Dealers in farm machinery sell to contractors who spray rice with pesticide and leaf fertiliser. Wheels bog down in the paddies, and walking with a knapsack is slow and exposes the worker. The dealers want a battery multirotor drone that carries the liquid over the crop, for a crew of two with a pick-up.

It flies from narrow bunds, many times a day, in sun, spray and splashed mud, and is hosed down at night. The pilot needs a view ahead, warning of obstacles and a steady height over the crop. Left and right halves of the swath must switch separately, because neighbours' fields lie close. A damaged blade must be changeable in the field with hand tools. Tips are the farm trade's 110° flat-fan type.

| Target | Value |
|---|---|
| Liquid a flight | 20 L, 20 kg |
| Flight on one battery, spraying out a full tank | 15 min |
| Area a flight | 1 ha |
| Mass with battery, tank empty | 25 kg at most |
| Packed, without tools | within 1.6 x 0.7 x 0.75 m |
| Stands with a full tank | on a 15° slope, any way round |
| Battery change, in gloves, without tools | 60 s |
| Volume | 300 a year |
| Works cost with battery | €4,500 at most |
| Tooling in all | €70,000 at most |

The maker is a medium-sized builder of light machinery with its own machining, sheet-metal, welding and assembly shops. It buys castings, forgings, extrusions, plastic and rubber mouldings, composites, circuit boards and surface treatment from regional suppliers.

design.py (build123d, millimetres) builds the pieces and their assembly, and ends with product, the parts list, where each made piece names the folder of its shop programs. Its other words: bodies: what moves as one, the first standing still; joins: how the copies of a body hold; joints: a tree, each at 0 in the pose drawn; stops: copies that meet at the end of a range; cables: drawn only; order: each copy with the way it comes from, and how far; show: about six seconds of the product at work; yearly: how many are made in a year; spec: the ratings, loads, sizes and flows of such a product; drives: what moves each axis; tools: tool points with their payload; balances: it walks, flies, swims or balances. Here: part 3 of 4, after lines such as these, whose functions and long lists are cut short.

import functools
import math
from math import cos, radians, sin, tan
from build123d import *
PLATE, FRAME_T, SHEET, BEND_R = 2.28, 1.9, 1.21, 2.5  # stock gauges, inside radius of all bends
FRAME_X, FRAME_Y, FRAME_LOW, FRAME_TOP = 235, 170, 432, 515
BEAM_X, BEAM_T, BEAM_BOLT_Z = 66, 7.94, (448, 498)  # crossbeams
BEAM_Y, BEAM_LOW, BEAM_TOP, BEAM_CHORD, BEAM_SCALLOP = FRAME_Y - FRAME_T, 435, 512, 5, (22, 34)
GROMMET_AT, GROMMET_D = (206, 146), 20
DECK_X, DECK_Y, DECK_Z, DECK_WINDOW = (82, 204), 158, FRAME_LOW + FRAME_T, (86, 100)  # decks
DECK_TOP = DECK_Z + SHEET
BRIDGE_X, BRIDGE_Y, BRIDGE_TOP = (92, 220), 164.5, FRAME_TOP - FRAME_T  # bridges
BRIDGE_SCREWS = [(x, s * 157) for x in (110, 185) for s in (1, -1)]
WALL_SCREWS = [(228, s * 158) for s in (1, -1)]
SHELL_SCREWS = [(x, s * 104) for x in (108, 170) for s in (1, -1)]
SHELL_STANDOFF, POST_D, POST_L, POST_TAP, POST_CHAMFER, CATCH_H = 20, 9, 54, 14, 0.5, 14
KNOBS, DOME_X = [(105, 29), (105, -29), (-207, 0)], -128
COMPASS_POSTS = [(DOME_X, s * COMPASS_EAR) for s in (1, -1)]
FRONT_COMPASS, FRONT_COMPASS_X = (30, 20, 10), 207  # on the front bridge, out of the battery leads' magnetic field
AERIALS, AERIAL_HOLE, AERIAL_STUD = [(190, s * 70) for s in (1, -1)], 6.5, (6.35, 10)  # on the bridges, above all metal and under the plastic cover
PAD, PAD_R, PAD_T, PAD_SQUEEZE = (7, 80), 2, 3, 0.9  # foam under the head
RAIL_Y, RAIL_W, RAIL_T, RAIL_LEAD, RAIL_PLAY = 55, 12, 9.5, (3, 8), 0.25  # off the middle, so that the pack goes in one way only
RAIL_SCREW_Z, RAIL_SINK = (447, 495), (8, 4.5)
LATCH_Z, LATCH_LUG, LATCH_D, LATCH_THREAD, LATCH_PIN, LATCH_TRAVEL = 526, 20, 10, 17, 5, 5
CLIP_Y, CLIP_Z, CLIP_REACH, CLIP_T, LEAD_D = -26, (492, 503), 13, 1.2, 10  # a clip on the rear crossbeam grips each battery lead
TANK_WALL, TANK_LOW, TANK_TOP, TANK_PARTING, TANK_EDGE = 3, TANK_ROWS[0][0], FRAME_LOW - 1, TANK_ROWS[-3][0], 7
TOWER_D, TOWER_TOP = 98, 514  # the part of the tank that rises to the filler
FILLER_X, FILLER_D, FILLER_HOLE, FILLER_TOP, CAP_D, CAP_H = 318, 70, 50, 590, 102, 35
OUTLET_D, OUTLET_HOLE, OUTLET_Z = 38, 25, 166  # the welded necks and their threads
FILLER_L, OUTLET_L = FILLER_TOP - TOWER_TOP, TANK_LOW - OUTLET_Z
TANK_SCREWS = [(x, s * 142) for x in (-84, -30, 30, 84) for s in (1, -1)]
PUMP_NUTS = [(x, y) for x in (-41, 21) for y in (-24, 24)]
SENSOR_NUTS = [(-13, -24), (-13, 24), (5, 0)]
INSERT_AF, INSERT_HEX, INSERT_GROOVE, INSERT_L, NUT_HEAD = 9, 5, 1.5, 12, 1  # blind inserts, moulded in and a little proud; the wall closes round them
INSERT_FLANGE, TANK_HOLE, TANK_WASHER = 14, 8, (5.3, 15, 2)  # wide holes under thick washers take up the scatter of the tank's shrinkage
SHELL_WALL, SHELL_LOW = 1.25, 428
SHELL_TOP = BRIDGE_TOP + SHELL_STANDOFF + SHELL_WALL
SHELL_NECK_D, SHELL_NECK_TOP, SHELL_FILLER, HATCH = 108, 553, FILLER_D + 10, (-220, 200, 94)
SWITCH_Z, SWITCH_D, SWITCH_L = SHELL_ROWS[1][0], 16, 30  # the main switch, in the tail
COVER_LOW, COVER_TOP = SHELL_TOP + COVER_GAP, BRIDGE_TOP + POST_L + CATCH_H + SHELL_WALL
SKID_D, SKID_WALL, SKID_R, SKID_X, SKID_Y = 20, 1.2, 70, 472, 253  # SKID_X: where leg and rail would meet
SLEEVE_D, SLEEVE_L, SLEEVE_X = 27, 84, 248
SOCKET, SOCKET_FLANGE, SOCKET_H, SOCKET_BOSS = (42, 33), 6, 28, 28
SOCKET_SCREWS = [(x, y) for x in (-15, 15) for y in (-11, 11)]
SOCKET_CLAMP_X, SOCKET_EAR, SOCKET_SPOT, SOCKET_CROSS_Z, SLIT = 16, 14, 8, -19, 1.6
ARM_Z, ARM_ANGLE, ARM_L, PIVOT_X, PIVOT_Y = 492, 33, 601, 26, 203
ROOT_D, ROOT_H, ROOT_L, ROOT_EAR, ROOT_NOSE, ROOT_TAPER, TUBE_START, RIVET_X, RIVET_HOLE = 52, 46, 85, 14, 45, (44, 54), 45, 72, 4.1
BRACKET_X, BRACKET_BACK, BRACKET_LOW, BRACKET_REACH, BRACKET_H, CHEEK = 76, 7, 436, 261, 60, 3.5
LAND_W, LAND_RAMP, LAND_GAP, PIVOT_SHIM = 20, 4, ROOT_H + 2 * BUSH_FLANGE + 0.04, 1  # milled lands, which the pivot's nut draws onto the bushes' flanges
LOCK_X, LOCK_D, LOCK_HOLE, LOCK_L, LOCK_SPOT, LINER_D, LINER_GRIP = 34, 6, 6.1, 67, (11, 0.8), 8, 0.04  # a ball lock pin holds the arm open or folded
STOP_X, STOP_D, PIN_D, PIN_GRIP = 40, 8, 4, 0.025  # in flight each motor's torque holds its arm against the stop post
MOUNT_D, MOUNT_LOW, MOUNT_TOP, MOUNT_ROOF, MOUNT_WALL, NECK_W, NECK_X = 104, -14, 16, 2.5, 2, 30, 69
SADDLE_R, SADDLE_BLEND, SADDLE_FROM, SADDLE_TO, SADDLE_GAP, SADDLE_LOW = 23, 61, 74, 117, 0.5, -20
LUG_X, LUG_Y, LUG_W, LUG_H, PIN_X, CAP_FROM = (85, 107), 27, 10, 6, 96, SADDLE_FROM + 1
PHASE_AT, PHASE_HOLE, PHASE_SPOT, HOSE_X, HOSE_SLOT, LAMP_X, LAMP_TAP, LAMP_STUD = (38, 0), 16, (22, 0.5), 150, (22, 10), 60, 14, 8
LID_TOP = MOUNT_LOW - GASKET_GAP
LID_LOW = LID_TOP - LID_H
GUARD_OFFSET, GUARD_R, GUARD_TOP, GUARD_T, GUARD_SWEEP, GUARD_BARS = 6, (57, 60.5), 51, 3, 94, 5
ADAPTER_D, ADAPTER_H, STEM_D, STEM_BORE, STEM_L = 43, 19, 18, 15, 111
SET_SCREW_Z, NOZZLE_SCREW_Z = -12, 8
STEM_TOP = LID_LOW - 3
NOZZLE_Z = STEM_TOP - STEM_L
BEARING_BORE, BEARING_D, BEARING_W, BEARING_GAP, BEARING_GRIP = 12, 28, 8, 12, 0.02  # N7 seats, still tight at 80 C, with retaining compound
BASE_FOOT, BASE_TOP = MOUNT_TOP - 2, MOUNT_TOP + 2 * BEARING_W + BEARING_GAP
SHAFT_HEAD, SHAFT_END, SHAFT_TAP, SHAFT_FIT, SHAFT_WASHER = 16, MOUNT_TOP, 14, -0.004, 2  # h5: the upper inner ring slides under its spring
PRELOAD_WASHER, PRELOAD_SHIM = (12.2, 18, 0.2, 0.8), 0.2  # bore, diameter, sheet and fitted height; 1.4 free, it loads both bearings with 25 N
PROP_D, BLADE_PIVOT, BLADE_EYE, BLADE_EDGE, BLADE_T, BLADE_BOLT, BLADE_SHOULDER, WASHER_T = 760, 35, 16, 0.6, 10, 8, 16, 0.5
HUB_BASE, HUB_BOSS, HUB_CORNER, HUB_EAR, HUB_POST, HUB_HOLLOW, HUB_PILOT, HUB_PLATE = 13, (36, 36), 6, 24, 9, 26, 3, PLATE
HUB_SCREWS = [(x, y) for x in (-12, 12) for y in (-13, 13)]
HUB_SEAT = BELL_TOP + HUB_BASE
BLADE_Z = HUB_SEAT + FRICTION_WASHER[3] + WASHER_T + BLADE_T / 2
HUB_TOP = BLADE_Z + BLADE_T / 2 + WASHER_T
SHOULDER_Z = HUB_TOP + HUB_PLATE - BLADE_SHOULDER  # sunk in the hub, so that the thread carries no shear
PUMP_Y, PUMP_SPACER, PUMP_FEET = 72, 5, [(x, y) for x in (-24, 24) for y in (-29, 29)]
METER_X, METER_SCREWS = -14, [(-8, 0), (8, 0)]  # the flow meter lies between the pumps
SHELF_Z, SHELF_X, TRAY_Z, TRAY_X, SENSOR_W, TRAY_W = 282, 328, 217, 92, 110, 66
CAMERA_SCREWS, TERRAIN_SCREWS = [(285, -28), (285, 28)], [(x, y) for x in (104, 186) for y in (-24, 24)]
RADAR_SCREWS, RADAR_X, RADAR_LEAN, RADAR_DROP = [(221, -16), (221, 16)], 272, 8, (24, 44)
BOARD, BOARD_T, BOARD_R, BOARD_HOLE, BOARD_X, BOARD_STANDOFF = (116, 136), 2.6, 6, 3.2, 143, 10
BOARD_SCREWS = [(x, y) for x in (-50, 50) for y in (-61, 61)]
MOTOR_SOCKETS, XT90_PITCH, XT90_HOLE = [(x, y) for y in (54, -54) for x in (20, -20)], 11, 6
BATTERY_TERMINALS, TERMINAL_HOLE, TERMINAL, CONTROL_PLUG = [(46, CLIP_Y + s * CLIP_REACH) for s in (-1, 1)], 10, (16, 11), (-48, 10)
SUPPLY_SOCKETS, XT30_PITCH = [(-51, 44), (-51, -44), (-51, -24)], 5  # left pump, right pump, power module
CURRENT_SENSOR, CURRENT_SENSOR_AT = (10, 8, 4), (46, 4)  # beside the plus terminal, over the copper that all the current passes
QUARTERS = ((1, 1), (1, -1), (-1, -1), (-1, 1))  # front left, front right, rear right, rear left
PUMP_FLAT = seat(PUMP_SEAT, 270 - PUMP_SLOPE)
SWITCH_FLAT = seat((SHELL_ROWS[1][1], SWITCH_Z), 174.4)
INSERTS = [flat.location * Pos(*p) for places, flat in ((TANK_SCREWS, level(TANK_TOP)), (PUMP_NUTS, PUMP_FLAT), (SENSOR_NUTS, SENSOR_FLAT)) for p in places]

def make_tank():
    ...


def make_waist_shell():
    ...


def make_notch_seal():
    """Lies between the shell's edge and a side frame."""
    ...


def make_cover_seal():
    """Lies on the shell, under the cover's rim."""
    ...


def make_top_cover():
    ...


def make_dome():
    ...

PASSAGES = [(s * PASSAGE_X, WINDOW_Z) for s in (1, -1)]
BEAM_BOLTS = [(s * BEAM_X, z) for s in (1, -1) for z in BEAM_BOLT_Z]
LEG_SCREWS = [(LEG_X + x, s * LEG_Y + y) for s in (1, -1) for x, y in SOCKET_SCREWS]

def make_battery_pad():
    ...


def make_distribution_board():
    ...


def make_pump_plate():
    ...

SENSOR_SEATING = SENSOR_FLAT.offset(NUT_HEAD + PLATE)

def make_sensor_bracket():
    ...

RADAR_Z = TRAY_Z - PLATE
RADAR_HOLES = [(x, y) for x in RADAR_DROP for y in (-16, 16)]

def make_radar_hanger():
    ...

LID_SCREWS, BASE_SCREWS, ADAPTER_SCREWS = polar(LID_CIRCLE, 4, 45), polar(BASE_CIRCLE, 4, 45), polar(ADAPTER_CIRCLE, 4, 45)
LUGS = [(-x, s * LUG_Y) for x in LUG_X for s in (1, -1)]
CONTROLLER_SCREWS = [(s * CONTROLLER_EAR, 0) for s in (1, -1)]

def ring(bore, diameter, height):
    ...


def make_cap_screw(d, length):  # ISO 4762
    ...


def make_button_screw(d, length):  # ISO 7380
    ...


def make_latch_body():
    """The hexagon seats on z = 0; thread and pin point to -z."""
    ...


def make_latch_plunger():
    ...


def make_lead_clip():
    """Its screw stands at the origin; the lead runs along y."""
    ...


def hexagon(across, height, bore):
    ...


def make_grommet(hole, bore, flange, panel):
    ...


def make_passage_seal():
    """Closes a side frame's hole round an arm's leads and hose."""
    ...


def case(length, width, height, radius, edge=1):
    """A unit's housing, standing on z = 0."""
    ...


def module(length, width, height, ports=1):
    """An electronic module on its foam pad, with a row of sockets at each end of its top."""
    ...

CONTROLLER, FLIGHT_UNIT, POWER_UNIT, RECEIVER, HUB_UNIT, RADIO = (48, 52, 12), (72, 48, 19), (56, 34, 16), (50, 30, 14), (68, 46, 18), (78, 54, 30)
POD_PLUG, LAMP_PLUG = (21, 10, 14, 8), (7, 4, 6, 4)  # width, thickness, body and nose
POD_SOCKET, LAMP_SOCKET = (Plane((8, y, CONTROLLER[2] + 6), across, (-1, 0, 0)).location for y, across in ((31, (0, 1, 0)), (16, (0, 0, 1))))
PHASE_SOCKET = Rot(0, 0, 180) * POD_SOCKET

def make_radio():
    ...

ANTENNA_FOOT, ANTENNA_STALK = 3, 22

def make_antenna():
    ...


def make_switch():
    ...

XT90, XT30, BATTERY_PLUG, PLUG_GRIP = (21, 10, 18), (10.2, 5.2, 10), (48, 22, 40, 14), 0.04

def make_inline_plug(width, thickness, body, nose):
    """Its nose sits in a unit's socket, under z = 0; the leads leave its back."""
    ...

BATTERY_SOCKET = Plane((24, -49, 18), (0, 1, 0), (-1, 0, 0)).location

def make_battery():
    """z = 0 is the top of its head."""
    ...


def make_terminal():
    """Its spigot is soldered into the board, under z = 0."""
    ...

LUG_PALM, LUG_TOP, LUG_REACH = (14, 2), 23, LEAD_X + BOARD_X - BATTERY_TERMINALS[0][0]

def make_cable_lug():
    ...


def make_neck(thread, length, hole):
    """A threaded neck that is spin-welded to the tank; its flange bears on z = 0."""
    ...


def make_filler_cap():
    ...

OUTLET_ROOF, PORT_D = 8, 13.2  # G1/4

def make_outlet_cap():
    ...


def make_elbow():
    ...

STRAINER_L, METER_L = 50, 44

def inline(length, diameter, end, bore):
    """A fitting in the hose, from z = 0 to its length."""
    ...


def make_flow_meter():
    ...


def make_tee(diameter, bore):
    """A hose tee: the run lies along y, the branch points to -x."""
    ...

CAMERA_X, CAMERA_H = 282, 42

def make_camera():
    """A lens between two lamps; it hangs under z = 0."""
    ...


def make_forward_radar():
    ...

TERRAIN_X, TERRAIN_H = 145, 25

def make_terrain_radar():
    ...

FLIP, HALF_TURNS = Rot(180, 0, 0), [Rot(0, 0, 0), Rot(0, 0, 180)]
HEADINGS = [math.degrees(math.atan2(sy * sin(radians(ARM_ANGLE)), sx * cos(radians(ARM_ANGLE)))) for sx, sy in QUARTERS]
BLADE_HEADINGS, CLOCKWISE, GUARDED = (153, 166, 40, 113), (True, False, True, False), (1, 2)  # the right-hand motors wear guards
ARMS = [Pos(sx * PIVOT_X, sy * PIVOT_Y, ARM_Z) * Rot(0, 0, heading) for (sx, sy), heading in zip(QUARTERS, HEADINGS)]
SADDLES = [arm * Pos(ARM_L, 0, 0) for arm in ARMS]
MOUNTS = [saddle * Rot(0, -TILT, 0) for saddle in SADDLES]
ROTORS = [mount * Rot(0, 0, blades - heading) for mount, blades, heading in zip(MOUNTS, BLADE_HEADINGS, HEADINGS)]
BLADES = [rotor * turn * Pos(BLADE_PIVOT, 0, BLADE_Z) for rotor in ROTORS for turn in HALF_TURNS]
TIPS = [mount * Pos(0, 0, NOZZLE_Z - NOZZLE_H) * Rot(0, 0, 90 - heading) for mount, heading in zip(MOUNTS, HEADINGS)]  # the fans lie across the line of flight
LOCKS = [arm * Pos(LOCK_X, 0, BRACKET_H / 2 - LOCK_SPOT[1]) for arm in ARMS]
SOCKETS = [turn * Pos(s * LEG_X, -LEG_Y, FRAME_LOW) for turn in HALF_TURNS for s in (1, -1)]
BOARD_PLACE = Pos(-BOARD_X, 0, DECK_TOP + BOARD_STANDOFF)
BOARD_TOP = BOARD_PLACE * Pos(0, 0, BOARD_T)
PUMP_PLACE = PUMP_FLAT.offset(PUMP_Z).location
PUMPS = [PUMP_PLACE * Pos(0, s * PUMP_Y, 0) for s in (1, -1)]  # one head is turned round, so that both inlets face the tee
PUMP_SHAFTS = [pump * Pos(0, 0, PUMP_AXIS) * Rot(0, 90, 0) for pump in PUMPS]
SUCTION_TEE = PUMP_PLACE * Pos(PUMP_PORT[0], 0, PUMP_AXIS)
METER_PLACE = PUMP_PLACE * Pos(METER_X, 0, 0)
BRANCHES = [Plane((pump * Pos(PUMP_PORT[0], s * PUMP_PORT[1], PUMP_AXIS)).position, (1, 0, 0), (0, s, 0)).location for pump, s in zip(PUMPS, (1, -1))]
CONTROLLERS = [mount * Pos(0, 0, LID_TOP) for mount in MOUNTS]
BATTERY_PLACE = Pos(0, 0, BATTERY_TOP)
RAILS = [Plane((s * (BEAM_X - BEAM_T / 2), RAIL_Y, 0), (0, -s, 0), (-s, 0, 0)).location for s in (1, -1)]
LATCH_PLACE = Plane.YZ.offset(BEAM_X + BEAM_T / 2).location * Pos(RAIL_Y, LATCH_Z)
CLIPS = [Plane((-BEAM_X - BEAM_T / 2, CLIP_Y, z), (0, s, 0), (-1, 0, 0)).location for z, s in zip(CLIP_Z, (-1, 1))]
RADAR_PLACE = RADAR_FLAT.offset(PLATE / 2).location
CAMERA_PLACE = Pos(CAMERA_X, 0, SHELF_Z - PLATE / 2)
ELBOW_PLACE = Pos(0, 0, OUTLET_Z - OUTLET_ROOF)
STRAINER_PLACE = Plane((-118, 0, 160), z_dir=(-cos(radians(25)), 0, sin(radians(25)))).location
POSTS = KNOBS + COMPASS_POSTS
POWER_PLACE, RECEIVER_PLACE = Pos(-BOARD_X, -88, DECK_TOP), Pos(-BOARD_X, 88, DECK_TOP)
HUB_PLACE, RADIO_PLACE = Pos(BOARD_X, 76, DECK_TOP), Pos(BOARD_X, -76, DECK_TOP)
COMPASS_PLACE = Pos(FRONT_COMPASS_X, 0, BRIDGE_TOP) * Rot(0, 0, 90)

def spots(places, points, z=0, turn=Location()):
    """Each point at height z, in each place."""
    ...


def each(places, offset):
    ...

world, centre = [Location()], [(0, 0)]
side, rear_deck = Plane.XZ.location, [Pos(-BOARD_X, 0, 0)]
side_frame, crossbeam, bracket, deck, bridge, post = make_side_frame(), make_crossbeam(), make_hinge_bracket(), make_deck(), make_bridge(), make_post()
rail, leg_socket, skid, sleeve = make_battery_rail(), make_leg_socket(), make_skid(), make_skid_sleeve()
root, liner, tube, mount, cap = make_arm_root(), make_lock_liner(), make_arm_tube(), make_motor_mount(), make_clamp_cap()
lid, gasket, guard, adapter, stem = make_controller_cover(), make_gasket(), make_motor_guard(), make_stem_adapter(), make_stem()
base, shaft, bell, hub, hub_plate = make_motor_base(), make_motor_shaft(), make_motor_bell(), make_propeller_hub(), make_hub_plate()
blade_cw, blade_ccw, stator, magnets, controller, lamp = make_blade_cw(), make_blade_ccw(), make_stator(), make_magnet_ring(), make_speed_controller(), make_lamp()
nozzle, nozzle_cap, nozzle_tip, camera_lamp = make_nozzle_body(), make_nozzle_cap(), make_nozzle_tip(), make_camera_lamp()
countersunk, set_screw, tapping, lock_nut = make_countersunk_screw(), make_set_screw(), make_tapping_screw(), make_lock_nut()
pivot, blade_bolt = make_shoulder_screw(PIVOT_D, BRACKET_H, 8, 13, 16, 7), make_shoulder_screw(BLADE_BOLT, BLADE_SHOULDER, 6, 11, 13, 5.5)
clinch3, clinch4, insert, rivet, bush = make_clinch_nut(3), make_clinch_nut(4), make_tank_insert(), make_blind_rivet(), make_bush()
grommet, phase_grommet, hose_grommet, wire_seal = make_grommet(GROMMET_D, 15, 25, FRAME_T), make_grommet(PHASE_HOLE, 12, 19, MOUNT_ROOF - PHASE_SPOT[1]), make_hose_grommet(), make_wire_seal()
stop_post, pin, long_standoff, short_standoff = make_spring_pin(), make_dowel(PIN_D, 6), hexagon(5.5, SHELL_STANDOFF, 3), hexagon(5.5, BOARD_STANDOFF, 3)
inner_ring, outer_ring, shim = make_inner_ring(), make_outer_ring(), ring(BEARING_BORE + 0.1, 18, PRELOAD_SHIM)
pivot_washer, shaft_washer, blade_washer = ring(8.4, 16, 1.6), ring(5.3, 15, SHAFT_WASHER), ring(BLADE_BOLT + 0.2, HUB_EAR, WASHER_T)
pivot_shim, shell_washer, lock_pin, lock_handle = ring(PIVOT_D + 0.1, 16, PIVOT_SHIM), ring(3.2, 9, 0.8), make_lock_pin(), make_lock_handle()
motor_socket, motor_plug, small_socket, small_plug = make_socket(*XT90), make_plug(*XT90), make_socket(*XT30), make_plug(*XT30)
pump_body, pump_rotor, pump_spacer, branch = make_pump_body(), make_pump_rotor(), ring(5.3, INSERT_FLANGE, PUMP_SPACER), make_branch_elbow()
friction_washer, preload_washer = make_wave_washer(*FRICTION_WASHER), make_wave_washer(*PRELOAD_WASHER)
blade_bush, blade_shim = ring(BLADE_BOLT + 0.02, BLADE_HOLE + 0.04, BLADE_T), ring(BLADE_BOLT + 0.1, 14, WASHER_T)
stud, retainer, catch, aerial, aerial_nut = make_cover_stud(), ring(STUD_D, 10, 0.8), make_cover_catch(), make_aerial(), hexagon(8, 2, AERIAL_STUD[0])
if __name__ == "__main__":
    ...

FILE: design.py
    pod_plug, lamp_plug, terminal, lug, clip = make_inline_plug(*POD_PLUG), make_inline_plug(*LAMP_PLUG), make_terminal(), make_cable_lug(), make_lead_clip()
    pad, notch_seal, passage_seal, cap_screw, button = make_battery_pad(), make_notch_seal(), make_passage_seal(), make_cap_screw, make_button_screw
    tank_washer, tank_seats = ring(*TANK_WASHER), spots(world, TANK_SCREWS, DECK_Z) + spots([SENSOR_SEATING.location], SENSOR_NUTS)
    bearing_seats = [Pos(0, 0, MOUNT_TOP), Pos(0, 0, BASE_TOP - BEARING_W)]
    flats = [turn * Pos(0, 0, ROOT_H / 2) for turn in (Location(), FLIP)]
    guarded = [(x, y, k in GUARDED and x > 0, place) for k, place in enumerate(MOUNTS) for x, y in LID_SCREWS]

    assembly = Compound(children=[
        *[turn * side_frame for turn in HALF_TURNS],  # Side frame
        *[Pos(s * BEAM_X, 0, 0) * crossbeam for s in (1, -1)],  # Crossbeam
        *[turn * bracket for turn in HALF_TURNS],  # Hinge bracket
        *[p * countersunk for p in spots(each(HALF_TURNS, side), BEAM_BOLTS, FRAME_Y + BRACKET_BACK)],  # Bracket screw, thread lock
        *[arm * Pos(STOP_X, sx * sy * (ROOT_D + STOP_D) / 2, -BRACKET_H / 2) * Rot(0, 0, 90 - 90 * sx * sy) * stop_post for arm, (sx, sy) in zip(ARMS, QUARTERS)],  # Stop post
        *[Pos(sx * GROMMET_AT[0], sy * GROMMET_AT[1], FRAME_LOW) * grommet for sx, sy in ((1, 1), (-1, -1), (-1, 1))],  # Grommet
        *[p * passage_seal for p in spots(each(HALF_TURNS, side), PASSAGES, BEAM_Y)],  # Passage seal
        *[turn * Pos(0, 0, DECK_Z) * deck for turn in HALF_TURNS],  # Deck
        *[p * leg_socket for p in SOCKETS],  # Leg socket
        *[p * clinch4 for p in spots(HALF_TURNS, LEG_SCREWS, DECK_TOP)],  # Deck nut
        *[p * cap_screw(4, 12) for p in spots(SOCKETS, SOCKET_SCREWS, -SOCKET_FLANGE, FLIP)],  # Socket screw, thread lock
        *[turn * skid for turn in HALF_TURNS],  # Skid
        *[p * sleeve for p in spots(HALF_TURNS, [(SLEEVE_X, -SKID_Y), (-SLEEVE_X, -SKID_Y)], SLEEVE_D / 2, Rot(0, 90, 0))],  # Skid sleeve
        *[p * cap_screw(4, 16) for p in spots(each(SOCKETS, side), [(SOCKET_CLAMP_X, SOCKET_CROSS_Z)], SOCKET_EAR / 2)],  # Leg clamp screw, thread lock
        *[p * button(3, 8) for p in spots(each(SOCKETS, side), [(0, SOCKET_CROSS_Z)], SOCKET_BOSS / 2)],  # Leg locating screw, thread lock
        Location() * make_tank(),  # Tank-1
        *[p * insert for p in INSERTS],  # Tank insert
        *[p * tank_washer for p in tank_seats + spots([PUMP_PLACE], PUMP_NUTS)],  # Tank washer
        *[p * button(5, 12) for p in spots(tank_seats, centre, TANK_WASHER[2])],  # Tank screw, thread lock
        Pos(FILLER_X, 0, TOWER_TOP) * make_neck(FILLER_D, FILLER_L, FILLER_HOLE),  # Filler neck-1
        Pos(0, 0, TANK_LOW) * FLIP * make_neck(OUTLET_D, OUTLET_L, OUTLET_HOLE),  # Outlet neck-1
        Pos(FILLER_X, 0, FILLER_TOP) * make_filler_cap(),  # Filler cap-1
        Pos(0, 0, OUTLET_Z) * FLIP * make_outlet_cap(),  # Outlet cap-1
        ELBOW_PLACE * make_elbow(),  # Outlet elbow-1
        STRAINER_PLACE * inline(STRAINER_L, 28, 18, 12),  # Strainer-1
        SUCTION_TEE * make_tee(21, 12),  # Suction tee-1
        METER_PLACE * make_flow_meter(),  # Flow meter-1
        *[p * button(3, 8) for p in spots([METER_PLACE], METER_SCREWS, -PLATE, FLIP)],  # Meter screw, thread lock
        *[p * pump_spacer for p in spots([PUMP_FLAT.location], PUMP_NUTS, NUT_HEAD)],  # Pump spacer
        PUMP_PLACE * make_pump_plate(),  # Pump plate-1
        *[p * button(5, 16) for p in spots([PUMP_PLACE], PUMP_NUTS, TANK_WASHER[2])],  # Pump plate screw, thread lock
        *[p * pump_body for p in PUMPS],  # Pump body
        *[p * pump_rotor for p in PUMP_SHAFTS],  # Pump rotor
        *[p * branch for p in BRANCHES],  # Branch elbow
        *[p * clinch4 for p in spots(PUMPS, PUMP_FEET, -PLATE, FLIP)],  # Pump nut
        *[p * button(4, 8) for p in spots(PUMPS, PUMP_FEET, 3)],  # Pump screw, thread lock
        Location() * make_sensor_bracket(),  # Sensor bracket-1
        Location() * make_radar_hanger(),  # Radar hanger-1
        *[p * clinch3 for p in spots(world, CAMERA_SCREWS, SHELF_Z + PLATE / 2) + spots(world, RADAR_SCREWS, RADAR_Z - PLATE / 2, FLIP)],  # Sensor nut
        CAMERA_PLACE * make_camera(),  # Camera-1
        *[CAMERA_PLACE * Plane.YZ.offset(13).location * Pos(y, -25) * camera_lamp for y in (-39, 39)],  # Camera lamp
        RADAR_PLACE * make_forward_radar(),  # Forward radar-1
        Pos(TERRAIN_X, 0, TRAY_Z - PLATE / 2) * FLIP * make_terrain_radar(),  # Terrain radar-1
        *[p * button(3, 8) for p in spots(world, TERRAIN_SCREWS + RADAR_SCREWS, TRAY_Z + PLATE / 2) + spots([CAMERA_PLACE * Pos(-CAMERA_X, 0)], CAMERA_SCREWS, -3, FLIP) + spots([RADAR_PLACE], RADAR_HOLES, -PLATE, FLIP)],  # Sensor screw, thread lock
        BOARD_PLACE * make_distribution_board(),  # Distribution board-1
        *[p * short_standoff for p in spots(rear_deck, BOARD_SCREWS, DECK_TOP)],  # Board standoff
        *[p * button(3, 6) for p in spots(rear_deck, BOARD_SCREWS, DECK_Z, FLIP) + spots([BOARD_TOP], BOARD_SCREWS)],  # Board screw, thread lock
        *[p * motor_socket for p in spots([BOARD_TOP], MOTOR_SOCKETS)],  # Motor socket
        *[p * motor_plug for p in spots([BOARD_TOP], MOTOR_SOCKETS, XT90[2] / 2)],  # Motor plug
        *[p * small_socket for p in spots([BOARD_TOP], SUPPLY_SOCKETS, 0, Rot(0, 0, 90))],  # Supply socket
        *[p * small_plug for p in spots([BOARD_TOP], SUPPLY_SOCKETS, XT30[2] / 2, Rot(0, 0, 90))],  # Supply plug
        *[p * terminal for p in spots([BOARD_TOP], BATTERY_TERMINALS)],  # Power terminal
        BOARD_TOP * Pos(*CURRENT_SENSOR_AT) * case(*CURRENT_SENSOR, 1, 0.5),  # Current sensor-1
        *[p * lug for p in spots([BOARD_TOP], BATTERY_TERMINALS, TERMINAL[1])],  # Cable lug
        *[p * button(8, 10) for p in spots([BOARD_TOP], BATTERY_TERMINALS, TERMINAL[1] + LUG_PALM[1])],  # Terminal screw, thread lock
        *[p * clip for p in CLIPS],  # Lead clip
        *[p * button(4, 10) for p in spots(CLIPS, centre, 2 * CLIP_T)],  # Clip screw, thread lock
        BOARD_TOP * module(*FLIGHT_UNIT, 5),  # Flight controller-1
        POWER_PLACE * module(*POWER_UNIT, 2),  # Power module-1
        RECEIVER_PLACE * module(*RECEIVER, 3),  # Receiver-1
        HUB_PLACE * module(*HUB_UNIT, 5),  # Bus hub-1
        RADIO_PLACE * make_radio(),  # Radio unit-1
        COMPASS_PLACE * module(*FRONT_COMPASS),  # Front compass-1
        *[p * rail for p in RAILS],  # Battery rail
        *[p * cap_screw(4, 12) for p in spots(RAILS, [(0, z) for z in RAIL_SCREW_Z], RAIL_T - RAIL_SINK[1])],  # Rail screw, thread lock
        LATCH_PLACE * make_latch_body(),  # Latch body-1
        LATCH_PLACE * make_latch_plunger(),  # Latch plunger-1
        BATTERY_PLACE * make_battery(),  # Battery-1
        BATTERY_PLACE * BATTERY_SOCKET * make_inline_plug(*BATTERY_PLUG),  # Battery plug-1
        *[p * pad for p in spots(HALF_TURNS, [(BEAM_X, 0)], BEAM_TOP + PAD_T)],  # Battery pad
        *[turn * bridge for turn in HALF_TURNS],  # Bridge
        *[p * clinch4 for p in spots(HALF_TURNS, WALL_SCREWS, FRAME_LOW, FLIP)],  # Wall nut
        *[p * button(4, 6) for p in spots(HALF_TURNS, WALL_SCREWS, DECK_TOP)],  # Wall screw, thread lock
        *[p * aerial for p in spots(HALF_TURNS, AERIALS, BRIDGE_TOP)],  # Radio antenna
        *[p * aerial_nut for p in spots(HALF_TURNS, AERIALS, BRIDGE_TOP - SHEET, FLIP)],  # Antenna nut
        *[p * clinch4 for p in spots(HALF_TURNS, BRIDGE_SCREWS, BRIDGE_TOP - SHEET, FLIP)],  # Bridge nut
        *[p * button(4, 8) for p in spots(HALF_TURNS, BRIDGE_SCREWS, FRAME_TOP)],  # Bridge screw, thread lock
        *[p * long_standoff for p in spots(HALF_TURNS, SHELL_SCREWS, BRIDGE_TOP)],  # Shell standoff
        *[p * button(3, 6) for p in spots(HALF_TURNS, SHELL_SCREWS, BRIDGE_TOP - SHEET, FLIP)],  # Standoff screw, thread lock
        *[p * post for p in spots(world, POSTS, BRIDGE_TOP)],  # Post
        *[p * button(4, 8) for p in spots(world, POSTS, BRIDGE_TOP - SHEET, FLIP)],  # Post screw, thread lock
        Pos(DOME_X, 0, BRIDGE_TOP + POST_L) * make_antenna(),  # Satellite antenna-1
        *[p * button(4, 10) for p in spots(world, COMPASS_POSTS, BRIDGE_TOP + POST_L + ANTENNA_FOOT)],  # Compass screw, nylon patch
        Location() * make_waist_shell(),  # Waist shell-1
        *[turn * notch_seal for turn in HALF_TURNS],  # Notch seal
        Location() * make_cover_seal(),  # Cover seal-1
        Pos(FILLER_X, 0, SHELL_NECK_TOP - SHELL_WALL) * make_grommet(SHELL_FILLER, FILLER_D - 1.2, SHELL_FILLER + 8, SHELL_WALL),  # Filler grommet-1
        SWITCH_FLAT.location * make_switch(),  # Main switch-1
        SWITCH_FLAT.offset(-SHELL_WALL).location * FLIP * hexagon(19, 3, SWITCH_D),  # Switch nut-1
        *[p * shell_washer for p in spots(HALF_TURNS, SHELL_SCREWS, SHELL_TOP)],  # Shell washer
        *[p * button(3, 8) for p in spots(HALF_TURNS, SHELL_SCREWS, SHELL_TOP + 0.8)],  # Shell screw, nylon patch
        Location() * make_top_cover(),  # Top cover-1
        Pos(DOME_X, 0, COVER_TOP) * make_dome(),  # Dome-1
        *[p * catch for p in spots(world, KNOBS, BRIDGE_TOP + POST_L)],  # Cover receptacle
        *[p * retainer for p in spots(world, KNOBS, COVER_TOP - SHELL_WALL, FLIP)],  # Knob retainer
        *[p * stud for p in spots(world, KNOBS, COVER_TOP)],  # Cover knob
        *[p * pivot for p in spots(ARMS, centre, PIVOT_SHIM - BRACKET_H / 2)],  # Pivot screw
        *[p * pivot_shim for p in spots(ARMS, centre, BRACKET_H / 2)],  # Pivot shim
        *[p * pivot_washer for p in spots(ARMS, centre, -BRACKET_H / 2, FLIP)],  # Pivot washer
        *[p * lock_nut for p in spots(ARMS, centre, -BRACKET_H / 2 - 1.6, FLIP)],  # Pivot lock nut
        *[p * lock_pin for p in LOCKS],  # Lock pin
        *[p * lock_handle for p in LOCKS],  # Lock pin handle
        *[arm * root for arm in ARMS],  # Arm root
        *[p * liner for p in spots(ARMS, [(LOCK_X, 0)])],  # Lock liner
        *[arm * flat * bush for arm in ARMS for flat in flats],  # Pivot bush
        *[arm * tube for arm in ARMS],  # Arm tube
        *[arm * flat * Pos(RIVET_X, 0, (ROOT_NOSE - ROOT_H) / 2) * rivet for arm in ARMS for flat in flats],  # Tube rivet
        *[p * mount for p in MOUNTS],  # Motor mount
        *[p * hose_grommet for p in spots(SADDLES, [(-HOSE_X, 0)])],  # Hose grommet
        *[p * wire_seal for p in spots(SADDLES, [(-SADDLE_FROM, 0)])],  # Wire seal
        *[p * phase_grommet for p in spots(MOUNTS, [PHASE_AT], MOUNT_TOP, FLIP)],  # Phase grommet
        *[p * cap for p in SADDLES],  # Clamp cap
        *[p * pin for p in spots(SADDLES, [(-PIN_X, 0)], SADDLE_R - 6.3)],  # Clamp pin
        *[p * cap_screw(4, 16) for p in spots(SADDLES, LUGS, SADDLE_GAP + LUG_H)],  # Clamp screw, thread lock
        *[p * lamp for p in spots([MOUNTS[0], MOUNTS[1]], [(-LAMP_X, 0)], MOUNT_LOW)],  # Front lamp
        *[p * lamp for p in spots([MOUNTS[2], MOUNTS[3]], [(-LAMP_X, 0)], MOUNT_LOW)],  # Rear lamp
        *[p * base for p in MOUNTS],  # Motor base
        *[p * cap_screw(4, 10) for p in spots(MOUNTS, BASE_SCREWS, MOUNT_TOP - MOUNT_ROOF, FLIP)],  # Motor screw, thread lock
        *[p * stator for p in MOUNTS],  # Motor stator
        *[p * at * outer_ring for p in MOUNTS for at in bearing_seats],  # Bearing outer ring
        *[p * at * inner_ring for p in ROTORS for at in bearing_seats],  # Bearing inner ring
        *[p * preload_washer for p in spots(ROTORS, centre, BASE_TOP + PRELOAD_SHIM)],  # Bearing wave washer
        *[p * shim for p in spots(ROTORS, centre, BASE_TOP)],  # Bell shim
        *[p * shaft for p in ROTORS],  # Motor shaft
        *[p * bell for p in ROTORS],  # Motor bell
        *[p * magnets for p in ROTORS],  # Motor rotor
        *[p * shaft_washer for p in spots(ROTORS, centre, MOUNT_TOP, FLIP)],  # Shaft washer
        *[p * cap_screw(5, 10) for p in spots(ROTORS, centre, MOUNT_TOP - SHAFT_WASHER, FLIP)],  # Shaft screw, thread lock
        *[p * hub for p in ROTORS],  # Propeller hub
        *[p * hub_plate for p in spots(ROTORS, centre, HUB_TOP)],  # Hub plate
        *[p * cap_screw(4, 35) for p in spots(ROTORS, HUB_SCREWS, HUB_TOP + HUB_PLATE)],  # Hub screw, thread lock
        *[p * blade_bolt for p in spots(BLADES, centre, SHOULDER_Z - BLADE_Z)],  # Blade bolt, thread lock
        *[p * friction_washer for p in spots(BLADES, centre, HUB_SEAT - BLADE_Z)],  # Blade wave washer
        *[p * blade_shim for p in spots(BLADES, centre, -BLADE_T / 2 - WASHER_T)],  # Blade shim
        *[p * blade_washer for p in spots(BLADES, centre, BLADE_T / 2)],  # Blade washer
        *[p * blade_bush for p in spots(BLADES, centre, -BLADE_T / 2)],  # Blade bush
        *[p * blade_cw for k, p in enumerate(BLADES) if CLOCKWISE[k // 2]],  # Propeller blade CW
        *[p * blade_ccw for k, p in enumerate(BLADES) if not CLOCKWISE[k // 2]],  # Propeller blade CCW
        *[p * gasket for p in spots(MOUNTS, centre, MOUNT_LOW)],  # Controller gasket
        *[p * lid for p in spots(MOUNTS, centre, LID_TOP)],  # Controller cover
        *[p * controller for p in CONTROLLERS],  # Speed controller
        *[p * POD_SOCKET * pod_plug for p in CONTROLLERS],  # Controller plug
        *[p * PHASE_SOCKET * pod_plug for p in CONTROLLERS],  # Phase plug
        *[p * LAMP_SOCKET * lamp_plug for p in CONTROLLERS],  # Lamp plug
        *[p * cap_screw(3, 8) for p in spots(MOUNTS, CONTROLLER_SCREWS, LID_TOP + 2)],  # Controller screw, thread lock
        *[MOUNTS[k] * Pos(GUARD_OFFSET, 0, LID_LOW) * guard for k in GUARDED],  # Motor guard
        *[p * Pos(x, y, LID_LOW - GUARD_T * under) * FLIP * cap_screw(3, 20) for x, y, under, p in guarded],  # Cover screw, thread lock
        *[p * adapter for p in spots(MOUNTS, centre, LID_LOW)],  # Stem adapter

        *[p * cap_screw(3, 8) for p in spots(MOUNTS, ADAPTER_SCREWS, STEM_TOP, FLIP)],  # Adapter screw, thread lock
        *[p * stem for p in spots(MOUNTS, centre, NOZZLE_Z)],  # Nozzle stem
        *[p * set_screw for p in spots(MOUNTS, [(STEM_D / 2 + 4.2, 0)], LID_LOW + SET_SCREW_Z, Rot(0, 90, 0))],  # Stem set screw, thread lock
        *[p * nozzle for p in spots(MOUNTS, centre, NOZZLE_Z)],  # Nozzle body
        *[p * tapping for p in spots(MOUNTS, [(STEM_D / 2, 0)], NOZZLE_Z + NOZZLE_SCREW_Z, Rot(0, 90, 0))],  # Nozzle screw
        *[p * nozzle_tip for p in TIPS],  # Nozzle tip
        *[p * nozzle_cap for p in TIPS],  # Nozzle cap
    ])


# ---- The product

RED, BLACK, SILVER = "#b3162f anodised", "black anodised", "#c4c7c9 anodised"
BAR, SHEET_METAL = "aluminium 6061-T6", "aluminium 5052-H32"
PITCH = {3: 0.5, 4: 0.7, 5: 0.8, 6: 1, 8: 1, 10: 1, 16: 1}  # fine from M8 on


def made(folder, material, finish, **more):
    return {"folder": folder, "material": material, "finish": finish, **more}


def unit(name, material, finish, grams, **more):
    return {"bought": name, "material": material, "finish": finish, "grams": grams, **more}


def stainless(name):
    return {"bought": name, "material": "stainless steel 304", "finish": "stainless steel"}


def thread(d, start, end, male=False, pitch=None, at=(0, 0)):
    return {"male": male, "d": d, "pitch": pitch or PITCH[d], "from": [*at, start], "to": [*at, end]}


MOTOR = "brushless outrunner motor 9215, 100 KV, 51.8 V 80 A, sensorless, stator and magnet ring"
PUMP = "diaphragm pump with bypass, brushless motor and driver, 44 to 61 V 150 W, 5 L/min, 3.5 bar, IP67"
CAMERA = "camera with two lamps, 12 V 6 W, IP67"
LOCK = "ball lock pin 6 x 60, T handle, stainless, 16 kN double shear"
NOZZLE = "pressure nozzle with anti-drip valve, filter, quarter-turn cap and flat-fan tip 110-015"
BEARING = "ball bearing 6001-2RS C3, 12 x 28 x 8"
LATCH = "index plunger M10x1, pin 5, travel 5, no rest position"
FASTENER = "quarter-turn fastener 6.4: captive stud with knurled head 16 x 12, retainer, and sprung receptacle with M4 stud"
AERIAL = "2.4 GHz stub antenna 2 dBi on an SMA bulkhead socket, with nut and coaxial lead"
SWITCH = "latching push button switch 16 mm, flush, IP67, 24 V 1 A, with seal, nut and plug-in lead"

PIECES = {
    "Side frame": made("side_frame", SHEET_METAL, SILVER),
    "Crossbeam": made("crossbeam", BAR, BLACK),
    "Hinge bracket": made("hinge_bracket", BAR, RED),
    "Deck": made("deck", SHEET_METAL, BLACK),
    "Bridge": made("bridge", SHEET_METAL, BLACK),
    "Post": made("post", BAR, BLACK),
    "Battery rail": made("battery_rail", "acetal (POM)", "black plastic"),
    "Battery pad": made("battery_pad", "foam", "black foam"),
    "Leg socket": made("leg_socket", BAR, BLACK),
    "Skid": made("skid", BAR, BLACK),
    "Skid sleeve": made("skid_sleeve", "rubber EPDM", "black rubber"),
    "Tank": made("tank", "HDPE", "#e6dcc3 plastic"),
    "Waist shell": made("waist_shell", "ASA", "#cf1730 plastic"),
    "Top cover": made("top_cover", "ASA", "white plastic"),
    "Dome": made("dome", "ASA", "white plastic"),
    "Pump plate": made("pump_plate", SHEET_METAL, BLACK),
    "Sensor bracket": made("sensor_bracket", SHEET_METAL, BLACK),
    "Radar hanger": made("radar_hanger", SHEET_METAL, BLACK),
    "Distribution board": made("distribution_board", "FR4", "black"),
    "Arm root": made("arm_root", BAR, RED),
    "Lock liner": made("lock_liner", "stainless steel 303", "stainless steel"),
    "Motor mount": made("motor_mount", BAR, RED),
    "Clamp cap": made("clamp_cap", BAR, RED),
    "Controller cover": made("controller_cover", BAR, BLACK),
    "Controller gasket": made("controller_gasket", "rubber EPDM", "black rubber"),
    "Motor guard": made("motor_guard", "PA6-GF30", "black plastic"),
    "Stem adapter": made("stem_adapter", BAR, "#7d1424 anodised"),
    "Nozzle stem": made("nozzle_stem", BAR, BLACK),
    "Motor base": made("motor_base", BAR, BLACK),
    "Motor shaft": made("motor_shaft", "stainless steel 303", "stainless steel"),
    "Motor bell": made("motor_bell", BAR, RED),
    "Propeller hub": made("propeller_hub", "aluminium 7075-T6", RED),
    "Hub plate": made("hub_plate", BAR, RED),
    "Propeller blade CW": made("blade_cw", "PA6-GF30", "#202226 plastic"),
    "Propeller blade CCW": made("blade_ccw", "PA6-GF30", "#202226 plastic"),
    "Arm tube": unit("carbon fibre tube 40 x 37, roll-wrapped with an outer glass ply, ground to h9, cut and drilled", "carbon fibre", "#1c1d1f plastic", 133),
    "Motor stator": unit(MOTOR, "copper on silicon steel", "copper", 420),
    "Motor rotor": unit(MOTOR, "steel with neodymium magnets", "#19191b paint", 210),
    "Speed controller": unit("field-oriented speed controller 14S 80 A, potted, with sockets for supply, phases and a 12 V lamp", "aluminium", BLACK, 95),
    "Front lamp": unit("LED navigation lamp 12 V 1 W, green, M8 x 1", "PC", "#7dff9a plastic", 4, threads=[thread(8, 0, LAMP_STUD, True)]),
    "Rear lamp": unit("LED navigation lamp 12 V 1 W, red, M8 x 1", "PC", "#ff4a5a plastic", 4, threads=[thread(8, 0, LAMP_STUD, True)]),
    "Nozzle body": unit(NOZZLE, "acetal (POM)", "black plastic", 32),
    "Nozzle tip": unit(NOZZLE, "acetal (POM)", "#12a060 plastic", 2),
    "Nozzle cap": unit(NOZZLE, "acetal (POM)", "#0f9a58 plastic", 7),
    "Filler neck": unit("spin-weld tank neck, thread 70 x 3, 76 long", "HDPE", "#e6dcc3 plastic", 80, threads=[thread(FILLER_D, FILLER_L, FILLER_L - 26, True, 3)]),
    "Outlet neck": unit("spin-weld tank outlet, thread 38 x 3, 26 long", "HDPE", "#e6dcc3 plastic", 18, threads=[thread(OUTLET_D, OUTLET_L, OUTLET_L - 20, True, 3)]),
    "Filler cap": unit("vented tank cap 70 x 3 with seal", "PP", "white plastic", 60, threads=[thread(FILLER_D, 0, -24, False, 3)]),
    "Outlet cap": unit("tank outlet cap 38 x 3 with seal, G1/4 port and empty sensor", "PP", "#ddd6c2 plastic", 24,
                       threads=[thread(OUTLET_D, 0, -18, False, 3), thread(PORT_D, 0, OUTLET_ROOF, False, 1.337)]),
    "Outlet elbow": unit("push-in elbow G1/4, 12 mm tube", "acetal (POM)", "#d8d5c8 plastic", 18, threads=[thread(PORT_D, 0, 7, True, 1.337)]),
    "Strainer": unit("in-line hose strainer, 50 mesh, 12 mm tube", "PP", "#b9b6a6 plastic", 24),
    "Flow meter": unit("in-line turbine flow meter 0.5 to 12 L/min, 5 V, IP67, 12 mm tube", "PA6", "black plastic", 34, threads=[thread(3, 0, 8, at=p) for p in METER_SCREWS]),
    "Suction tee": unit("push-in tee, 12 mm tube", "acetal (POM)", "black plastic", 24),
    "Branch elbow": unit("push-in branch elbow, 12 mm stem to two 6 mm tubes", "acetal (POM)", "black plastic", 13),
    "Pump spacer": unit("aluminium spacer 5.3 x 14 x 5", "aluminium", BLACK, 1.8),
    "Pump body": unit(PUMP, "PA6-GF30", "black plastic", 300),
    "Pump rotor": unit(PUMP, "steel with neodymium magnets", "steel", 88),
    "Camera": unit(CAMERA, "aluminium", BLACK, 85),
    "Camera lamp": unit(CAMERA, "PC", "white plastic", 2),
    "Forward radar": unit("24 GHz obstacle radar, 1 to 20 m, 12 V 2 W, IP67", "PBT-GF30", "#d5d2d6 plastic", 90, threads=[thread(3, 0, 8, at=p) for p in RADAR_HOLES]),
    "Terrain radar": unit("24 GHz terrain radar, 12 V 2 W, IP67", "PBT-GF30", "#8f948c plastic", 130, threads=[thread(3, 0, 8, at=(x - TERRAIN_X, y)) for x, y in TERRAIN_SCREWS]),
    "Flight controller": unit("flight controller with gyroscopes, accelerometers and barometer, 5 V 5 W, on its adhesive pad", "aluminium", BLACK, 87),
    "Power module": unit("power module 14S to 12 V 5 A and 5 V 3 A, with voltage sensing, on its adhesive pad", "aluminium", BLACK, 41),
    "Receiver": unit("2.4 GHz control receiver 5 V, on its adhesive pad", "ABS", "black plastic", 18),
    "Bus hub": unit("CAN bus hub module, 12 V 1 W, with its circuit board, on its adhesive pad", "ABS", "black plastic", 45),
    "Radio unit": unit("video and data radio 12 V 8 W with fan, on its adhesive pad", "ABS", "#3a3c40 plastic", 90),
    "Satellite antenna": unit("satellite receiver with compass, 5 V, on a foot with two holes", "ASA", "black plastic", 48),
    "Front compass": unit("three-axis compass module, CAN, 12 V 0.2 W, on its adhesive pad", "ABS", "black plastic", 8),
    "Radio antenna": unit(AERIAL, "ABS", "black plastic", 7, threads=[thread(AERIAL_STUD[0], 0, -AERIAL_STUD[1], True, 0.706)]),
    "Antenna nut": unit(AERIAL, "brass", "brass", 0.4, threads=[thread(AERIAL_STUD[0], 0, 2, False, 0.706)]),
    "Battery": unit("lithium-ion slide-in battery 14S5P 51.8 V 25 Ah 1295 Wh, 300 A, in a splash-proof hard case, with protection board, electronic main switch, "
                    "thermistor and socket", "PC", "#2c2e33 plastic", 6000),  # seventy 21700 cells of 5 Ah, 60 A and 70 g
    "Latch body": unit(LATCH, "zinc steel", "zinc steel", 10, threads=[thread(LATCH_D, -1, -LATCH_THREAD, True)]),
    "Latch plunger": unit(LATCH, "steel pin, blackened, with a pa6 knob", "black", 10),
    "Main switch": unit(SWITCH, "stainless steel 304", "stainless steel", 13, threads=[thread(SWITCH_D, 0, -13, True)]),
    "Switch nut": unit(SWITCH, "stainless steel 304", "stainless steel", 2.6, threads=[thread(SWITCH_D, 0, 3)]),
    "Battery plug": unit("anti-spark battery plug, two 12 mm contacts and two signal pins, 250 A lasting, 400 A peak", "PA6", "black plastic", 85),
    "Power terminal": unit("solder-in power terminal M8, 16 x 16, 350 A", "brass", "tin-plated brass", 20, threads=[thread(8, TERMINAL[1], 1, pitch=1.25)]),
    "Current sensor": unit("coreless Hall current sensor 400 A, 5 V, soldered over the copper that it reads", "PBT-GF30", "black plastic", 0.5),
    "Cable lug": unit("right-angle crimp lug 25 mm2, M8, with heat-shrink sleeve", "copper", "tin-plated copper", 9),
    "Lead clip": unit("nylon P-clip 10 mm, 10 wide, M4, black", "PA6", "black plastic", 0.85, flexible=True),
    "Motor socket": unit("XT90 board socket, 90 A", "PA6", "#f0b020 plastic", 7),
    "Motor plug": unit("XT90 cable plug, 90 A", "PA6", "#f0b020 plastic", 7),
    "Controller plug": unit("XT90 cable plug with two signal pins, 90 A", "PA6", "#f0b020 plastic", 7),
    "Phase plug": unit("keyed three-pole motor plug with clip-in contacts, 90 A", "PA6", "black plastic", 8),
    "Lamp plug": unit("keyed two-pole plug, 2 mm pitch, 2 A", "PA6", "white plastic", 0.2),
    "Supply socket": unit("XT30 board socket, 15 A", "PA6", "#f0b020 plastic", 1),
    "Supply plug": unit("XT30 cable plug, 15 A", "PA6", "#f0b020 plastic", 1),
    "Bearing outer ring": unit(BEARING, "bearing steel 100Cr6", "steel", 15),
    "Bearing inner ring": unit(BEARING, "bearing steel 100Cr6", "steel", 7),
    "Bearing wave washer": unit("wave spring washer 12 x 18 x 0.2, for 12 mm shaft, 25 N", "stainless spring steel 301", "stainless steel", 0.22, flexible=True),
    "Bell shim": unit("shim ring 12 x 18 x 0.2, DIN 988", "stainless steel 304", "stainless steel", 0.2),
    "Pivot shim": unit("shim ring 10 x 16 x 1, DIN 988", "stainless steel 304", "stainless steel", 1),
    "Blade shim": unit("shim ring 8 x 14 x 0.5, DIN 988", "stainless steel 304", "stainless steel", 0.4),
    **{name: unit("thick washer M5, 5.3 x 15 x 2, DIN 7349", "stainless steel 304", "stainless steel", 2.4) for name in ("Shaft washer", "Tank washer")},
    "Shell washer": unit("large washer M3, 3.2 x 9 x 0.8, ISO 7093", "stainless steel 304", "stainless steel", 0.35),
    "Blade wave washer": unit("wave spring washer 8 x 14 x 0.15, for 8 mm shaft, 25 N", "stainless spring steel 301", "stainless steel", 0.12, flexible=True),
    "Blade bush": unit("wrapped composite bush 8 x 10 x 10", "mild steel strip with sintered bronze and PTFE lining", "tin-plated steel", 2.1),
    "Blade washer": unit("ptfe washer 8.2 x 24 x 0.5", "PTFE", "white plastic", 0.5),
    "Blade bolt, thread lock": unit("shoulder screw 8 x 16, M6, ISO 7379, 12.9, zinc flake ISO 10683", "alloy steel 12.9", "zinc flake steel", 13.6, threads=[thread(6, -2.5, -11, True)]),
    "Pivot screw": unit("shoulder screw 10 x 60, M8, ISO 7379, 12.9, zinc flake ISO 10683", "alloy steel 12.9", "zinc flake steel", 51, threads=[thread(8, -2.5, -13, True, 1.25)]),
    "Pivot washer": stainless("ISO7089 M8"),
    "Pivot lock nut": stainless("ISO7040 M8"),
    "Pivot bush": unit("flanged composite bush 10 x 12 x 7, flange 18", "mild steel strip with sintered bronze and PTFE lining", "tin-plated steel", 2.87),
    "Stop post": unit("slotted spring pin ISO 8752 8 x 60, heavy duty, stainless", "stainless spring steel 301", "stainless steel", 13.5),
    "Lock pin": unit(LOCK, "stainless steel 17-4 PH", "stainless steel", 17.4),
    "Lock pin handle": unit(LOCK, "PA6", "#b3162f plastic", 5.1),
    "Clamp pin": stainless("ISO2338 4x6"),
    "Tube rivet": unit("stainless blind rivet 4 x 8, dome, grip 2.5 to 4.5", "stainless steel 304", "stainless steel", 1.3),
    "Tank insert": unit("blind mould-in insert M5, hexagon 9 x 13, grooved, flange 14", "stainless steel 316", "stainless steel", 5.2, threads=[thread(5, NUT_HEAD, 2 - INSERT_L)]),
    "Grommet": unit("rubber grommet for a 20 mm hole, 20 x 15, 2 mm panel", "rubber EPDM", "black rubber", 2, flexible=True),
    "Phase grommet": unit("rubber grommet for a 16 mm hole, 16 x 12, 2 mm panel", "rubber EPDM", "black rubber", 1.4, flexible=True),
    "Filler grommet": unit("rubber grommet for an 80 mm hole and a 70 mm pipe", "rubber EPDM", "white rubber", 13, flexible=True),
    "Passage seal": unit("slit membrane grommet for a 28 mm hole, four ways, 2 mm panel", "rubber EPDM", "black rubber", 2.6, flexible=True),
    "Notch seal": unit("self-adhesive closed-cell EPDM sponge strip 22 x 6, 600 long", "foam", "black foam", 10),
    "Cover seal": unit("self-adhesive closed-cell EPDM sponge strip 8 x 4, 1330 long", "foam", "white foam", 5.5),
    "Hose grommet": unit("oval rubber grommet for a 22 x 10 slot, 1.5 mm panel", "rubber EPDM", "black rubber", 0.7, flexible=True),
    "Wire seal": unit("slit rubber sealing insert for a 16 mm hole, three leads", "rubber EPDM", "black rubber", 2.2),
    "Board standoff": unit("hexagon standoff M3 x 10, female-female, 5.5 across flats", "aluminium", "aluminium", 0.5, threads=[thread(3, 0, BOARD_STANDOFF)]),
    "Shell standoff": unit("hexagon standoff M3 x 20, female-female, 5.5 across flats", "aluminium", "aluminium", 1.1, threads=[thread(3, 0, 8), thread(3, SHELL_STANDOFF, SHELL_STANDOFF - 8)]),
    "Cover knob": unit(FASTENER, "aluminium", RED, 4),
    "Knob retainer": unit(FASTENER, "PA6", "white plastic", 0.1),
    "Cover receptacle": unit(FASTENER, "stainless steel 304", "stainless steel", 6, threads=[thread(4, 0, -8, True)]),
    **{name: stainless("CLINCH M4") for name in ("Deck nut", "Pump nut", "Wall nut", "Bridge nut")},
    "Sensor nut": stainless("CLINCH M3"),
    "Shell screw, nylon patch": stainless("ISO7380 M3x8"),
    "Compass screw, nylon patch": stainless("ISO7380 M4x10"),
    "Nozzle screw": stainless("TAPPING 2.9x9.5"),
    **{f"{name}, thread lock": stainless(size) for size, names in {
        "ISO10642 M5x20": ["Bracket screw"], "ISO7380 M5x12": ["Tank screw"], "ISO7380 M5x16": ["Pump plate screw"],
        "ISO4762 M5x10": ["Shaft screw"], "ISO4026 M4x6": ["Stem set screw"], "ISO7380 M8x10": ["Terminal screw"],
        "ISO7380 M4x8": ["Pump screw", "Bridge screw", "Post screw"], "ISO7380 M4x6": ["Wall screw"], "ISO7380 M4x10": ["Clip screw"],
        "ISO4762 M4x10": ["Motor screw"], "ISO4762 M4x12": ["Socket screw", "Rail screw"], "ISO4762 M4x16": ["Leg clamp screw", "Clamp screw"], "ISO4762 M4x35": ["Hub screw"],
        "ISO7380 M3x6": ["Board screw", "Standoff screw"], "ISO7380 M3x8": ["Leg locating screw", "Sensor screw", "Meter screw"],
        "ISO4762 M3x8": ["Controller screw", "Adapter screw"], "ISO4762 M3x20": ["Cover screw"]}.items() for name in names},
}

ARM_NAMES = ("front left", "front right", "rear right", "rear left")
PER_ARM = {"Pivot bush": 2, "Tube rivet": 2, "Clamp screw, thread lock": 4, "Motor screw, thread lock": 4, "Bearing outer ring": 2, "Bearing inner ring": 2,
           "Hub screw, thread lock": 4, "Blade bolt, thread lock": 2, "Blade washer": 2, "Blade wave washer": 2, "Controller screw, thread lock": 2, "Cover screw, thread lock": 4,
           "Adapter screw, thread lock": 4, "Blade shim": 2, "Blade bush": 2}
ON_ARM = ("Arm root", "Pivot bush", "Lock liner", "Arm tube", "Tube rivet", "Hose grommet", "Motor mount", "Wire seal", "Phase grommet", "Clamp cap", "Clamp pin",
          "Clamp screw, thread lock", "Motor base", "Motor screw, thread lock", "Motor stator", "Bearing outer ring", "Controller gasket", "Controller cover",
          "Speed controller", "Controller screw, thread lock", "Cover screw, thread lock", "Stem adapter", "Adapter screw, thread lock", "Nozzle stem",
          "Stem set screw, thread lock", "Nozzle body", "Nozzle screw", "Nozzle tip", "Nozzle cap", "Controller plug", "Phase plug", "Lamp plug")
ON_ROTOR = ("Motor rotor", "Motor bell", "Motor shaft", "Bearing inner ring", "Bearing wave washer", "Bell shim", "Shaft washer", "Shaft screw, thread lock", "Propeller hub",
            "Hub plate", "Hub screw, thread lock", "Blade bolt, thread lock", "Blade washer", "Blade shim", "Blade wave washer")


def copies(name, count, first=1):
    return [f"{name}-{n}" for n in range(first, first + count)]


def of(k, *names):
    """The copies of these pieces that belong to arm k."""
    return [copy for name in names for copy in copies(name, PER_ARM.get(name, 1), k * PER_ARM.get(name, 1) + 1)]


def lamp_of(k):
    return f"{'Front' if k < 2 else 'Rear'} lamp-{k % 2 + 1}"


def guard_of(k):
    return [f"Motor guard-{GUARDED.index(k) + 1}"] if k in GUARDED else []


def blades_of(k):
    return copies("Propeller blade " + ("CW" if CLOCKWISE[k] else "CCW"), 2, k // 2 * 2 + 1)


def at(place, x=0, y=0, z=0):
    return list((place * Pos(x, y, z)).position)


def way(place, x=0, y=0, z=1):
    return list((place * Pos(x, y, z)).position - place.position)


def joined(how, many, one):
    return [[copy, one, how] for copy in many]


BLADE_SWING, LOCK_DRAW = 109, LOCK_L + 3
BODIES, STOPS, DRIVES = {"frame": ["Crossbeam-1"], "battery latch": ["Latch plunger-1"]}, [], []
JOINTS = [{"name": "battery latch", "type": "slide", "on": "frame", "moves": "battery latch", "at": at(LATCH_PLACE), "axis": [1, 0, 0], "range": [0, LATCH_TRAVEL],
           "holds_by": ["Latch body-1", "Latch plunger-1"]}]
JOINS = [
    *joined("weld", ["Filler neck-1", "Outlet neck-1"], "Tank-1"),
    *joined("press", copies("Pump nut", 8), "Pump plate-1"),
    *joined("press", copies("Sensor nut", 2), "Sensor bracket-1"),
    *joined("press", copies("Sensor nut", 2, 3), "Radar hanger-1"),
    *[[f"Wall nut-{n}", f"Side frame-{side}", "press"] for n, side in enumerate((2, 1, 1, 2), 1)],
    *[join for n in (0, 1) for join in joined("press", copies("Deck nut", 8, 8 * n + 1), f"Deck-{n + 1}")],
    *[join for n in (0, 1) for join in joined("press", copies("Bridge nut", 4, 4 * n + 1), f"Bridge-{n + 1}")],
    *[[f"Skid sleeve-{n + 1}", f"Skid-{n // 2 + 1}", "glue"] for n in range(4)],
    *[[f"Leg socket-{n + 1}", f"Skid-{n // 2 + 1}", "clamp"] for n in range(4)],
    *joined("solder", copies("Motor socket", 4) + copies("Supply socket", 3) + copies("Power terminal", 2) + ["Current sensor-1"], "Distribution board-1"),
    *[[f"{kind} plug-{n + 1}", f"{kind} socket-{n + 1}", "press"] for kind, count in (("Motor", 4), ("Supply", 3)) for n in range(count)],  # plugged in by hand
    ["Flight controller-1", "Distribution board-1", "glue"],
    *joined("glue", ["Power module-1", "Receiver-1"], "Deck-2"),
    *joined("glue", ["Bus hub-1", "Radio unit-1"], "Deck-1"),
    ["Front compass-1", "Bridge-1", "glue"],
    *joined("glue", ["Cover seal-1", *copies("Notch seal", 2)], "Waist shell-1"),
    ["Battery plug-1", "Battery-1", "press"],  # plugged in by hand
    *[[f"Battery pad-{n}", f"Crossbeam-{n}", "glue"] for n in (1, 2)],
    *[[f"Branch elbow-{n}", f"Pump body-{n}", "press"] for n in (1, 2)],  # held by the port's collet
    ["Dome-1", "Top cover-1", "glue"],
]
for k, (name, (sx, sy)) in enumerate(zip(ARM_NAMES, QUARTERS)):
    arm, rotor, lock_name, bracket_name = f"{name} arm", f"{name} rotor", f"{name} lock", f"Hinge bracket-{1 if sy < 0 else 2}"
    BODIES[arm] = of(k, *ON_ARM) + [lamp_of(k)] + guard_of(k)
    BODIES[lock_name], BODIES[rotor] = of(k, "Lock pin", "Lock pin handle"), of(k, *ON_ROTOR)
    JOINTS += [
        {"name": lock_name, "type": "slide", "on": "frame", "moves": lock_name, "at": at(LOCKS[k]), "axis": [0, 0, 1], "range": [0, LOCK_DRAW],
         "comes_out": True},  # only while its button is held down
        {"name": f"{name} fold", "type": "hinge", "on": "frame", "moves": arm, "at": at(ARMS[k]), "axis": [0, 0, -sx * sy], "range": [0, ARM_ANGLE],
         "after": {lock_name: LOCK_DRAW, rotor: (1 - 2 * CLOCKWISE[k]) * (HEADINGS[k] - BLADE_HEADINGS[k]) % 180}, "holds_by": of(k, "Lock pin", "Lock liner")},
        {"name": rotor, "type": "hinge", "on": arm, "moves": rotor, "at": at(MOUNTS[k]), "axis": way(MOUNTS[k], z=1 - 2 * CLOCKWISE[k])},
    ]
    STOPS += [{"joint": lock_name, "at": 0, "between": [*of(k, "Lock pin"), bracket_name]},
              {"joint": f"{name} fold", "at": 0, "between": of(k, "Arm root", "Stop post")},
              {"joint": f"{name} fold", "at": ARM_ANGLE, "between": [*of(k, "Arm root"), bracket_name]}]
    DRIVES.append({"joint": rotor, "by": of(k, "Motor stator", "Motor rotor"), "rated": 4.4, "peak": 7.6, "speed": 4200 * 6, "brake": False})
    for n, blade in enumerate(blades_of(k)):
        pivot_name = f"{name} blade {n + 1}"
        BODIES[pivot_name] = [blade, of(k, "Blade bush")[n]]
        JOINS.append([of(k, "Blade bush")[n], blade, "press"])
        JOINTS.append({"name": pivot_name, "type": "hinge", "on": rotor, "moves": pivot_name, "at": at(BLADES[2 * k + n]), "axis": way(MOUNTS[k]),
                       "range": [-BLADE_SWING, BLADE_SWING], "holds_by": [of(k, "Blade shim")[n], blade]})
        STOPS += [{"joint": pivot_name, "at": s * BLADE_SWING, "between": [blade, *of(k, "Propeller hub")]} for s in (1, -1)]
    JOINS += [
        [*of(k, "Stop post"), bracket_name, "press"],
        *joined("press", of(k, "Pivot bush", "Lock liner"), *of(k, "Arm root")),
        *joined("crimp", of(k, "Tube rivet"), *of(k, "Arm root")),
        [*of(k, "Arm tube", "Arm root"), "glue"],
        *joined("clamp", of(k, "Motor mount", "Clamp cap"), *of(k, "Arm tube")),
        [*of(k, "Clamp pin", "Clamp cap"), "press"],
        [*of(k, "Wire seal", "Motor mount"), "press"],
        *joined("press", of(k, "Bearing outer ring", "Motor stator"), *of(k, "Motor base")),
        *joined("press", of(k, "Motor shaft", "Motor rotor"), *of(k, "Motor bell")),
        [*of(k, "Nozzle stem", "Stem adapter"), "glue"],
        *joined("press", of(k, "Controller plug", "Phase plug", "Lamp plug"), *of(k, "Speed controller")),  # plugged in by hand
    ]
for n, side_name in enumerate(("left", "right")):
    pump = f"{side_name} pump"
    BODIES[pump] = [f"Pump rotor-{n + 1}"]
    JOINTS.append({"name": pump, "type": "hinge", "on": "frame", "moves": pump, "at": at(PUMP_SHAFTS[n]), "axis": way(PUMP_SHAFTS[n])})
    DRIVES.append({"joint": pump, "by": [f"Pump body-{n + 1}", f"Pump rotor-{n + 1}"], "rated": 0.25, "peak": 0.4, "speed": 3500 * 6, "brake": False})
